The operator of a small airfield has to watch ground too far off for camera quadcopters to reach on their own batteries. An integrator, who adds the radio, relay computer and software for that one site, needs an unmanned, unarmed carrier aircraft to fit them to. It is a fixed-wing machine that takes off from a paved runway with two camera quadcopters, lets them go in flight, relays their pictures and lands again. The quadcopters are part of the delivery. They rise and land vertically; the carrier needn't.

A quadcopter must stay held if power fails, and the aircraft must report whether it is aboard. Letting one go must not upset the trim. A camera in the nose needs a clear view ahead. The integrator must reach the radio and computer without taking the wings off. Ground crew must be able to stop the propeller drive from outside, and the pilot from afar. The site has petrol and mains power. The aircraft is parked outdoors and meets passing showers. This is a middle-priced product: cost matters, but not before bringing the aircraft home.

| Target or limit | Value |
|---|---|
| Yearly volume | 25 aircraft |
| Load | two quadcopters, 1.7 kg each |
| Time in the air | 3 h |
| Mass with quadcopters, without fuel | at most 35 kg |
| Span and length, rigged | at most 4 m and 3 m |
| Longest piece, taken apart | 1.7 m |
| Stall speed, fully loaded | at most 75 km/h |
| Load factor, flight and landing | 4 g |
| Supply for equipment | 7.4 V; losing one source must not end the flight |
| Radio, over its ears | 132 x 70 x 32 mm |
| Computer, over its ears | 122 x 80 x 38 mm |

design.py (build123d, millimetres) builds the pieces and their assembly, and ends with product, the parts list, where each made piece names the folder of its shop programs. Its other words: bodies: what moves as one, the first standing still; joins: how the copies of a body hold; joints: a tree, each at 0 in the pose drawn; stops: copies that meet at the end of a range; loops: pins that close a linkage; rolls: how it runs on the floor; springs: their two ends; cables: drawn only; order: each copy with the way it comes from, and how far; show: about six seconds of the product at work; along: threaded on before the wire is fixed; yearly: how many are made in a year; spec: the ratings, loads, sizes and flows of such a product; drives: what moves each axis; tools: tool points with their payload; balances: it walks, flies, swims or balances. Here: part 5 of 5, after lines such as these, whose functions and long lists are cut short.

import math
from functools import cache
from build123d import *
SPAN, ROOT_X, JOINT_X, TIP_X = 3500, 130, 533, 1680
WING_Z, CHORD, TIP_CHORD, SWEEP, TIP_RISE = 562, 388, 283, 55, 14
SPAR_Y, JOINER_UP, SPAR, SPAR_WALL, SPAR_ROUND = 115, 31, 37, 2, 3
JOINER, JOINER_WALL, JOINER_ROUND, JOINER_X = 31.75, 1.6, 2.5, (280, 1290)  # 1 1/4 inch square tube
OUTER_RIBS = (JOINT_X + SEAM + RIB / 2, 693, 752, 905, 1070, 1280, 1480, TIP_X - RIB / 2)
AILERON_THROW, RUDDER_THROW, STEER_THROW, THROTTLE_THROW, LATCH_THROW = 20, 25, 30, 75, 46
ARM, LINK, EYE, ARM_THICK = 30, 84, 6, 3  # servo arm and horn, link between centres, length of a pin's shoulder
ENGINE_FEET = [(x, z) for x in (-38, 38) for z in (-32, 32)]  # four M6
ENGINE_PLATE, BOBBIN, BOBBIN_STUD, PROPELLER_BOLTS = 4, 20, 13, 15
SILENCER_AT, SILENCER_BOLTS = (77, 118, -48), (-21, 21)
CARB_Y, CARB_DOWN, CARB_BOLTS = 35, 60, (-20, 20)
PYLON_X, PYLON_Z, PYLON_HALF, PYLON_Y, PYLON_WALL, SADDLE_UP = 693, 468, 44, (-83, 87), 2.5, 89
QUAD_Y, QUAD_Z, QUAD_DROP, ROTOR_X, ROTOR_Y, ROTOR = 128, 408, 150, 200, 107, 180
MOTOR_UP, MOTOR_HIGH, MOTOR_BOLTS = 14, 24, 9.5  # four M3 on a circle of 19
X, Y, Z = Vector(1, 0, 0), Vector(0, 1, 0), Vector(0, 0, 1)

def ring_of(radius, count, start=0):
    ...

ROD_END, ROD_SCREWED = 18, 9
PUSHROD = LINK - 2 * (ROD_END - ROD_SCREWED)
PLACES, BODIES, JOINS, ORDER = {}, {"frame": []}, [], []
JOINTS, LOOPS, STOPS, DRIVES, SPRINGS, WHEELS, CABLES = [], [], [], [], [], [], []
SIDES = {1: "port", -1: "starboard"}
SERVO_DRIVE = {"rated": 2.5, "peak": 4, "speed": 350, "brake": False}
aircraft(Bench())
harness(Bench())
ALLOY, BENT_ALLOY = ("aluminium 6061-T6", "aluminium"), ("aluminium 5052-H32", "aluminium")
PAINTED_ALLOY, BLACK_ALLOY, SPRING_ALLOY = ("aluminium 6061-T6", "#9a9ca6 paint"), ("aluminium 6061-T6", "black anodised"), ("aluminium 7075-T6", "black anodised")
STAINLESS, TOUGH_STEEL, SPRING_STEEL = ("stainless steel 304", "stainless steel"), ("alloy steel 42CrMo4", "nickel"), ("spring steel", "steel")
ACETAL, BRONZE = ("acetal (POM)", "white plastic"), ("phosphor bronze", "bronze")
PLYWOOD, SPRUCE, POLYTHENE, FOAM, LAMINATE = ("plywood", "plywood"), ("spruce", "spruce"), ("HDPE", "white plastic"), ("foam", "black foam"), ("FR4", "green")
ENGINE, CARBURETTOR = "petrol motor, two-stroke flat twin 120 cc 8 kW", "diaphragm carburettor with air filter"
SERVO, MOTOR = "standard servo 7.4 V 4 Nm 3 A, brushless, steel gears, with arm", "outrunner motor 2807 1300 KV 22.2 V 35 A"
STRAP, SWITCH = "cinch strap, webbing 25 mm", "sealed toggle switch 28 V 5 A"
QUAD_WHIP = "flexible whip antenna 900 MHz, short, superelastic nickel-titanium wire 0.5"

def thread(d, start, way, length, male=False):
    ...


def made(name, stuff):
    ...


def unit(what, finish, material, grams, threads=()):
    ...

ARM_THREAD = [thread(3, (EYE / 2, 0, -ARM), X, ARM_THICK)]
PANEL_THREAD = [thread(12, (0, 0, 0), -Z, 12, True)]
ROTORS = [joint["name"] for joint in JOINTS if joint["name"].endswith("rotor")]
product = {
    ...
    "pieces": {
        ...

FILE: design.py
        **made("Boom plug", ALLOY),
        **made("Plug link", ALLOY),
        **made("Engine standoff", ALLOY),
        **made("Gear spacer", ALLOY),
        **made("Gear bearer", ALLOY),
        **made("Leg housing", ALLOY),
        **made("Leg plate", ALLOY),
        **made("Spring seat", ALLOY),
        **made("Board spacer", ALLOY),
        **made("Leg tube", ALLOY),
        **made("Leg collar", ALLOY),
        **made("Crown", ALLOY),
        **made("Steering arm", ALLOY),
        **made("Propeller washer", ALLOY),
        **made("Engine plate", ALLOY),
        **made("Fork", BENT_ALLOY),
        **made("Boom", PAINTED_ALLOY),
        **made("Arch", SPRING_ALLOY),
        **made("Quad arm", BLACK_ALLOY),
        **made("Horn", BLACK_ALLOY),
        **made("Quad skid", BLACK_ALLOY),
        **made("Bearing spacer", ALLOY),
        **made("Wheel spacer", ALLOY),
        **made("Fork spacer", ALLOY),
        **made("Axle", TOUGH_STEEL),
        **made("Piston", TOUGH_STEEL),
        **made("Guide pin", TOUGH_STEEL),
        **made("Latch bolt", STAINLESS),
        **made("Pushrod", STAINLESS),
        **made("Leg bush", ACETAL),
        **made("Piston ring", ACETAL),
        **made("Leg sleeve", BRONZE),
        **made("Leg spring", SPRING_STEEL),
        **made("Tip spar", SPRUCE),
        **made("Inner stringer", SPRUCE),
        **made("Outer stringer", SPRUCE),
        **made("Centre edge strip", SPRUCE),
        **made("Inner edge strip", SPRUCE),
        **made("Outer edge strip", SPRUCE),
        **made("Aileron edge strip", SPRUCE),
        **made("Ruddervator edge strip", SPRUCE),
        **made("Fuel tank", POLYTHENE),
        **made("Tank pad", FOAM),
        **made("Sway pad", FOAM),
        **made("Power board", LAMINATE),
        "Engine": unit(ENGINE, "aluminium", "aluminium", 2050, [thread(6, (x, 0, z), Y, 10) for x, z in ENGINE_FEET]
                       + [thread(5, (x, CARB_Y, 20 - CARB_DOWN), Z, 12) for x in CARB_BOLTS]
                       + [thread(5, (side * SILENCER_AT[0] + x, *SILENCER_AT[1:]), Z, 12) for side in SIDES for x in SILENCER_BOLTS]),
        "Crankshaft": unit(ENGINE, "steel", "steel", 450, [thread(5, (x, y, 0), -Z, 13) for x, y in ring_of(PROPELLER_BOLTS, 6)]),
        "Carburettor": unit(CARBURETTOR, "aluminium", "aluminium", 130),
        "Throttle shaft": unit(CARBURETTOR, "steel", "steel", 12, ARM_THREAD),
        "Silencer": unit("silencer for 120 cc flat twin, with down pipe", "aluminium", "aluminium", 150),
        "Plug cap": unit("screened spark plug cap", "black rubber", "silicone", 20),
        "Ignition": unit("twin CDI ignition 6 to 8.4 V 1 A with Hall pickup", "aluminium", "aluminium", 150),
        "Engine bobbin": unit("anti-vibration bobbin 20 x 20, M6 studs", "black rubber", "silicone", 18, [thread(6, (0, 0, 0), -Z, BOBBIN_STUD, True), thread(6, (0, 0, BOBBIN), Z, BOBBIN_STUD, True)]),
        "Propeller": unit("laminated beech pusher propeller 30 x 10 inch", "beech", "beech", 290),
        "Grommet": unit("grommet for a hole of 14 in a wall of 9", "black rubber", "silicone", 2),
        "Vent grommet": unit("grommet for a hole of 8 in a wall of 1.5", "black rubber", "rubber NBR", 1),
        "Hose clip": unit("self-adhesive clip for a hose of 5", "black plastic", "PA6", 1),
        "Lead bush": unit("cable bush for a hole of 11, 16 long", "black rubber", "silicone", 1),
        "Tank bung": unit("expanding petrol tank bung with clunk, filter, fill tube and vent with roll-over valve", "black rubber", "rubber NBR", 30),
        "Servo case": unit(SERVO, "black plastic", "aluminium", 68),
        "Servo output": unit(SERVO, "aluminium", "aluminium", 8, ARM_THREAD),
        "Rod end": unit("rod end M3, eye 4", "black anodised", "aluminium", 2, [thread(3, (0, 0, ROD_END), -Z, ROD_SCREWED + 2)]),
        "Servo saver": unit("servo saver rod M3, sprung both ways, 100 N, 10 mm", "aluminium", "stainless steel 304", 12,
                            [thread(3, (0, 0, z), way, ROD_SCREWED + 3, True) for z, way in ((0, Z), (PUSHROD, -Z))]),
        "Link pin": unit("shoulder screw 4 x 6, M3, A2-70, with locking patch", "steel", "stainless steel 304", 1.5, [thread(3, (0, 0, 0), -Z, ARM_THICK, True)]),
        "Main hub": unit("wheel 130 x 46 for 608 bearings", "black plastic", "PA6-GF30", 85),
        "Main tyre": unit("wheel 130 x 46 for 608 bearings", "black rubber", "rubber", 150),
        "Nose hub": unit("wheel 110 x 36 for 608 bearings", "white plastic", "PA6-GF30", 60),
        "Nose tyre": unit("wheel 110 x 36 for 608 bearings", "black rubber", "rubber", 110),
        "Cross tie": unit("stainless chain 3 mm with turnbuckle M5", "stainless steel", "stainless steel 316", 85),
        "Eye plate": unit("forged eye plate 40 x 16, ring 5.5, two M5, working load 2 kN", "blackened steel", "steel", 28),
        "Tee nut": unit("tee nut M6", "zinc steel", "steel", 5, [thread(6, (0, 0, 1.5), -Z, 9.5)]),
        "Hatch clasp": unit("over-centre toggle clip", "stainless steel", "stainless steel 304", 9),
        "Hatch keeper": unit("catch plate for toggle clip", "stainless steel", "stainless steel 304", 2),
        "Battery": unit("lithium battery 2S 7.4 V 32 Ah with protection and thermistor", "blue plastic", "PVC", 1220),
        "Autopilot": unit("autopilot 5 V 3 W on its carrier, with two supply inputs, three inertial units, barometers and airspeed sensor", "black plastic", "aluminium", 110),
        "Radio": unit("relay and telemetry radio 7.4 V 8 W", "dark grey paint", "aluminium", 260),
        "Computer": unit("companion computer 7.4 V 10 W", "black paint", "aluminium", 280),
        "Nose camera": unit("board camera 5 V 1 W with lens", "black plastic", "aluminium", 30),
        "Height finder": unit("laser height finder 5 V 0.5 W", "black plastic", "ABS", 11),
        "Stub antenna": unit("helical satellite antenna, SMA", "black plastic", "ABS", 25),
        "Whip antenna": unit("whip antenna 900 MHz", "black plastic", "ABS", 14),
        "Mast antenna": unit("stub antenna 2.4 GHz", "black plastic", "ABS", 12),
        "Satellite receiver": unit("satellite receiver with compass 5 V 0.3 W", "black plastic", "ABS", 15),
        "Pitot tube": unit("pitot-static tube", "aluminium", "aluminium", 5),
        "Ignition switch": unit(SWITCH, "chrome", "brass", 14, PANEL_THREAD),
        "Master switch": unit(SWITCH, "chrome", "brass", 14, PANEL_THREAD),
        "Fuel filler": unit("self-closing petrol filler valve", "aluminium", "aluminium", 8, PANEL_THREAD),
        "Line plug": unit("keyed in-line plug and socket, 4 poles, 5 A", "black plastic", "PA6", 3),
        "Coaxial coupling": unit("in-line coaxial plug and jack, SMA", "brass", "brass", 6),
        "Hose coupling": unit("quick coupling for hose of 3", "white plastic", "acetal (POM)", 2),
        "Load sensor": unit("reflective proximity sensor 7.4 V 0.1 W, open collector", "black plastic", "PBT-GF30", 3),
        "Pylon band port": unit(STRAP, "black fabric", "fabric", 35),
        "Pylon band starboard": unit(STRAP, "black fabric", "fabric", 35),
        "Tank strap": unit(STRAP, "black fabric", "fabric", 22),
        "Battery strap": unit(STRAP, "black fabric", "fabric", 14),
        "Quad strap": unit(STRAP, "red fabric", "fabric", 8),
        "Keel tape": unit("glass tape 40 mm, wetted with epoxy", "white fabric", "fabric", 35),
        "Motor stator": unit(MOTOR, "black paint", "aluminium", 30, [thread(3, (x, y, 0), Z, 6) for x, y in ring_of(MOTOR_BOLTS, 4, 45)]),
        "Motor bell": unit(MOTOR, "black paint", "steel", 24, [thread(5, (0, 0, MOTOR_HIGH + 14), -Z, 10, True)]),
        "Right-hand rotor": unit("propeller 7 x 4 inch, right-hand", "black plastic", "PC", 7),
        "Left-hand rotor": unit("propeller 7 x 4 inch, left-hand", "black plastic", "PC", 7),
        "Quad battery": unit("lithium battery 6S 22.2 V 5 Ah 150 A with protection, thermistor and a switch input that cuts its output", "black plastic", "PVC", 680),
        "Quad plug": unit("keyed plug and socket XT90, 90 A, 180 A for a burst", "yellow plastic", "PA6", 15),
        "Quad switch": unit(SWITCH, "chrome", "brass", 14, PANEL_THREAD),
        "Charging socket": unit("panel socket M12, 9 poles, 10 A, for charging and balancing", "black plastic", "PA6", 9, PANEL_THREAD),
        "Flight stack": unit("flight controller with four speed controllers 22.2 V 45 A", "black plastic", "FR4", 28),
        "Quad camera": unit("ball camera 5 V 2 W", "black plastic", "ABS", 35),
        "Quad radio": unit("video and control radio 12 V 4 W", "dark grey paint", "aluminium", 30),
        "Quad aerial": unit("collinear antenna 2.4 GHz", "black plastic", "ABS", 30),
        "Whip ferrule": unit(QUAD_WHIP, "black plastic", "ABS", 3),  # with its lead and plug
        "Quad whip": unit(QUAD_WHIP, "black rubber", "rubber EPDM", 1),
        "Quad receiver": unit("helical satellite receiver 5 V 0.2 W", "dark grey plastic", "ABS", 12),
        "Arm receiver": unit("stand-by control receiver 5 V 0.2 W", "grey plastic", "ABS", 6),
        "Screw M3x6": {"bought": "ISO4762 M3x6"},
        "Screw M3x10": {"bought": "ISO4762 M3x10"},
        "Screw M4x8": {"bought": "ISO4762 M4x8"},
        "Screw M4x60": {"bought": "ISO4762 M4x60"},
        "Screw M5x12": {"bought": "ISO4762 M5x12"},
        "Screw M5x20": {"bought": "ISO4762 M5x20"},
        "Screw M5x45": {"bought": "ISO4762 M5x45"},
        "Screw M5x70": {"bought": "ISO4762 M5x70"},
        "Screw M6x12": {"bought": "ISO4762 M6x12"},
        "Screw M6x20": {"bought": "ISO4762 M6x20"},
        "Screw M6x30": {"bought": "ISO4762 M6x30"},
        "Screw M6x50": {"bought": "ISO4762 M6x50"},
        "Screw M6x65": {"bought": "ISO4762 M6x65"},
        "Lock nut M3": {"bought": "ISO10511 M3"},
        "Lock nut M4": {"bought": "ISO10511 M4"},
        "Lock nut M5": {"bought": "ISO7040 M5"},
        "Lock nut M6": {"bought": "ISO7040 M6"},
        "Lock nut M8": {"bought": "ISO7040 M8"},
        "Washer M4": {"bought": "ISO7089 M4"},
        "Washer M6": {"bought": "ISO7089 M6"},
        "Jam nut": {"bought": "ISO4032 M3"},
        "Insert M3": {"bought": "INSERT M3x6"},
        "Panel nut": {"bought": "ISO4035 M12x0.75"},
        "Button screw": {"bought": "ISO7380 M3x8"},
        "Button screw M5": {"bought": "ISO7380 M5x16"},
        "Set screw M3": {"bought": "ISO4026 M3x4"},
        "Set screw M4": {"bought": "ISO4026 M4x4"},
        "Tapping screw": {"bought": "TAPPING 2.9x9.5"},
        "Long tapping screw": {"bought": "TAPPING 2.9x16"},
        "Seat pin": {"bought": "ISO2338 3x20"},
        "Clocking pin": {"bought": "ISO2338 3x6"},
        "Hatch pin": {"bought": "ISO2338 6x12"},
        "Bearing inner ring": {"bought": "BEARING 608"},
        "Bearing outer ring": {"bought": "BEARING 608"},
    },
    # Screws and studs in tapped metal are set with medium threadlocker, and the bobbins' studs with strong; that isn't listed as a join
    # The pod breathes through the holes in its sides, drains through its belly, and has no seals.
    "bodies": BODIES, "joins": JOINS, "joints": JOINTS, "loops": LOOPS, "stops": STOPS, "springs": SPRINGS, "drives": DRIVES, "order": ORDER,
    # Bus, 7.4 V (6 to 8.4): two lithium packs of 32 Ah, each on 12 AWG leads, an XT60 plug, a 30 A fuse and an ideal diode; 8 A in flight, 29 A with every servo stalled.
    #   The outside master switch shuts off three transistors between the diodes and the bus; if its lead breaks they stay on. The autopilot reads each pack.
    #   The packs are charged in place, by their plugs.
    #   Eight servos (ailerons, ruddervators, latches, steering, throttle), 3 A each at most: one 3.5 A fuse, plug and three-core lead each, pulses from the autopilot.
    #   Two load sensors: the fourth core of the latches' leads, to the autopilot's inputs. The servos have no brakes, and read their own angle.
    #   Radio, 1.1 A, and computer, 1.4 A: twin leads behind 2.6 A fuses; data leads to the autopilot; coaxial leads to the whips, the mast and the camera.
    #   Ignition, 1 A: twin lead behind a 2 A fuse, a filter, the outside switch and a transistor that the autopilot holds on. Either one stops the engine, and so does
    #   loss of power. From the ignition: two high-tension leads, and the lead of its Hall pickup.
    # Logic, two rails of 5 V 2 A: step-down converters, tapped from both packs through 2 A fuses and diodes, that hold with packs as low as 5.8 V. Each has its own fuse
    #   and lead to one of the autopilot's two inputs, and either carries its 0.8 A. The autopilot feeds the satellite receiver and the height finder, and takes the stub antenna and the pitot hose.
    # Each quadcopter, 22.2 V: its own 5 Ah pack, on 10 AWG leads and an XT90 plug (140 A in a burst), feeds its flight stack, whose four 45 A controllers drive the motors
    #   (35 A) by three 18 AWG wires each in the arms. An outside switch cuts the pack's output, and an outside socket charges it, so the canopy stays on.
    #   The stack's regulators feed the receivers, and camera and radio once the stand-by receiver wakes them before the drop.
    # Petrol: yellow hoses from the tank's bung to the carburettor and to the filler. The black vent hose leaves the port side and runs down the gear's leg, to end
    #   200 outboard of the exhaust and below its mouth. Each is wired onto its nipple; the wire isn't drawn
    # For derigging, every lead and hose that crosses a joint of wing, boom or tail parts at a coupling there, and each pylon's at the socket in its wall;
    #   each is drawn straight through its coupling and without the slack that it needs there
    "cables": CABLES,
    "rolls": {"along": [0, -1, 0], "wheels": WHEELS},
    "balances": True,  # it flies; on the ground it stands on its wheels without power
    "tools": [{"on": f"Pylon {hand}-1", "at": [side * PYLON_X, QUAD_Y, PYLON_Z], "payload_kg": 1.7} for side, hand in SIDES.items()],
    "spec": {
        "grams": 30000,
        "size": [SPAN, None, None], "volts": 7.4, "run_hours": 3,
        "loads": [  # at 4 g: a quadcopter on its latch, an outer panel's lift, a main wheel and the nose wheel in a landing
            {"on": "Quad canopy-1", "newtons": 67, "way": [0, 0, -1]},
            {"on": "Joiner-1", "newtons": 400, "way": [0, 0, 1], "at": [OUTER_RIBS[4], SPAR_Y, WING_Z + JOINER_UP - JOINER / 2]},
            {"on": "Main hub-1", "newtons": 570, "way": [0, 0, 1]},
            {"on": "Nose hub-1", "newtons": 150, "way": [0, 0, 1]},
            {"on": "Main hub-1", "newtons": 285, "way": [0, 1, 0]},  # the drag of spinning up
            {"on": "Nose hub-1", "newtons": 120, "way": [0, 1, 0]},
        ],
        "work": [{"drive": "port latch arm", "by": "motor", "out": "port latch", "travel": 23, "newtons": 55, "rated": 1000 * SERVO_DRIVE["rated"]}],
    },
    "show": [
        {"move": {"port aileron": AILERON_THROW, "starboard aileron": -AILERON_THROW, "port ruddervator": RUDDER_THROW, "starboard ruddervator": -RUDDER_THROW, "steering": STEER_THROW, "propeller": 360}, "seconds": 1},
        {"move": {"port aileron": -AILERON_THROW, "starboard aileron": AILERON_THROW, "port ruddervator": -RUDDER_THROW, "starboard ruddervator": RUDDER_THROW, "steering": -STEER_THROW, "propeller": 1080}, "seconds": 1},
        {"move": {"port aileron": 0, "starboard aileron": 0, "port ruddervator": 0, "starboard ruddervator": 0, "steering": 0, "throttle": THROTTLE_THROW, "propeller": 1800}, "seconds": 0.7},
        {"move": {"roll": 700, "propeller": 3960, "port ruddervator": 15, "starboard ruddervator": 15}, "seconds": 1.5},
        {"move": {"port latch arm": LATCH_THROW, "starboard latch arm": LATCH_THROW, "propeller": 5040, **dict.fromkeys(ROTORS, 720)}, "seconds": 0.7},
        {"move": {"port quadcopter": QUAD_DROP, "starboard quadcopter": QUAD_DROP, "propeller": 7200, **dict.fromkeys(ROTORS, 2880)}, "seconds": 1.4},
    ],
}
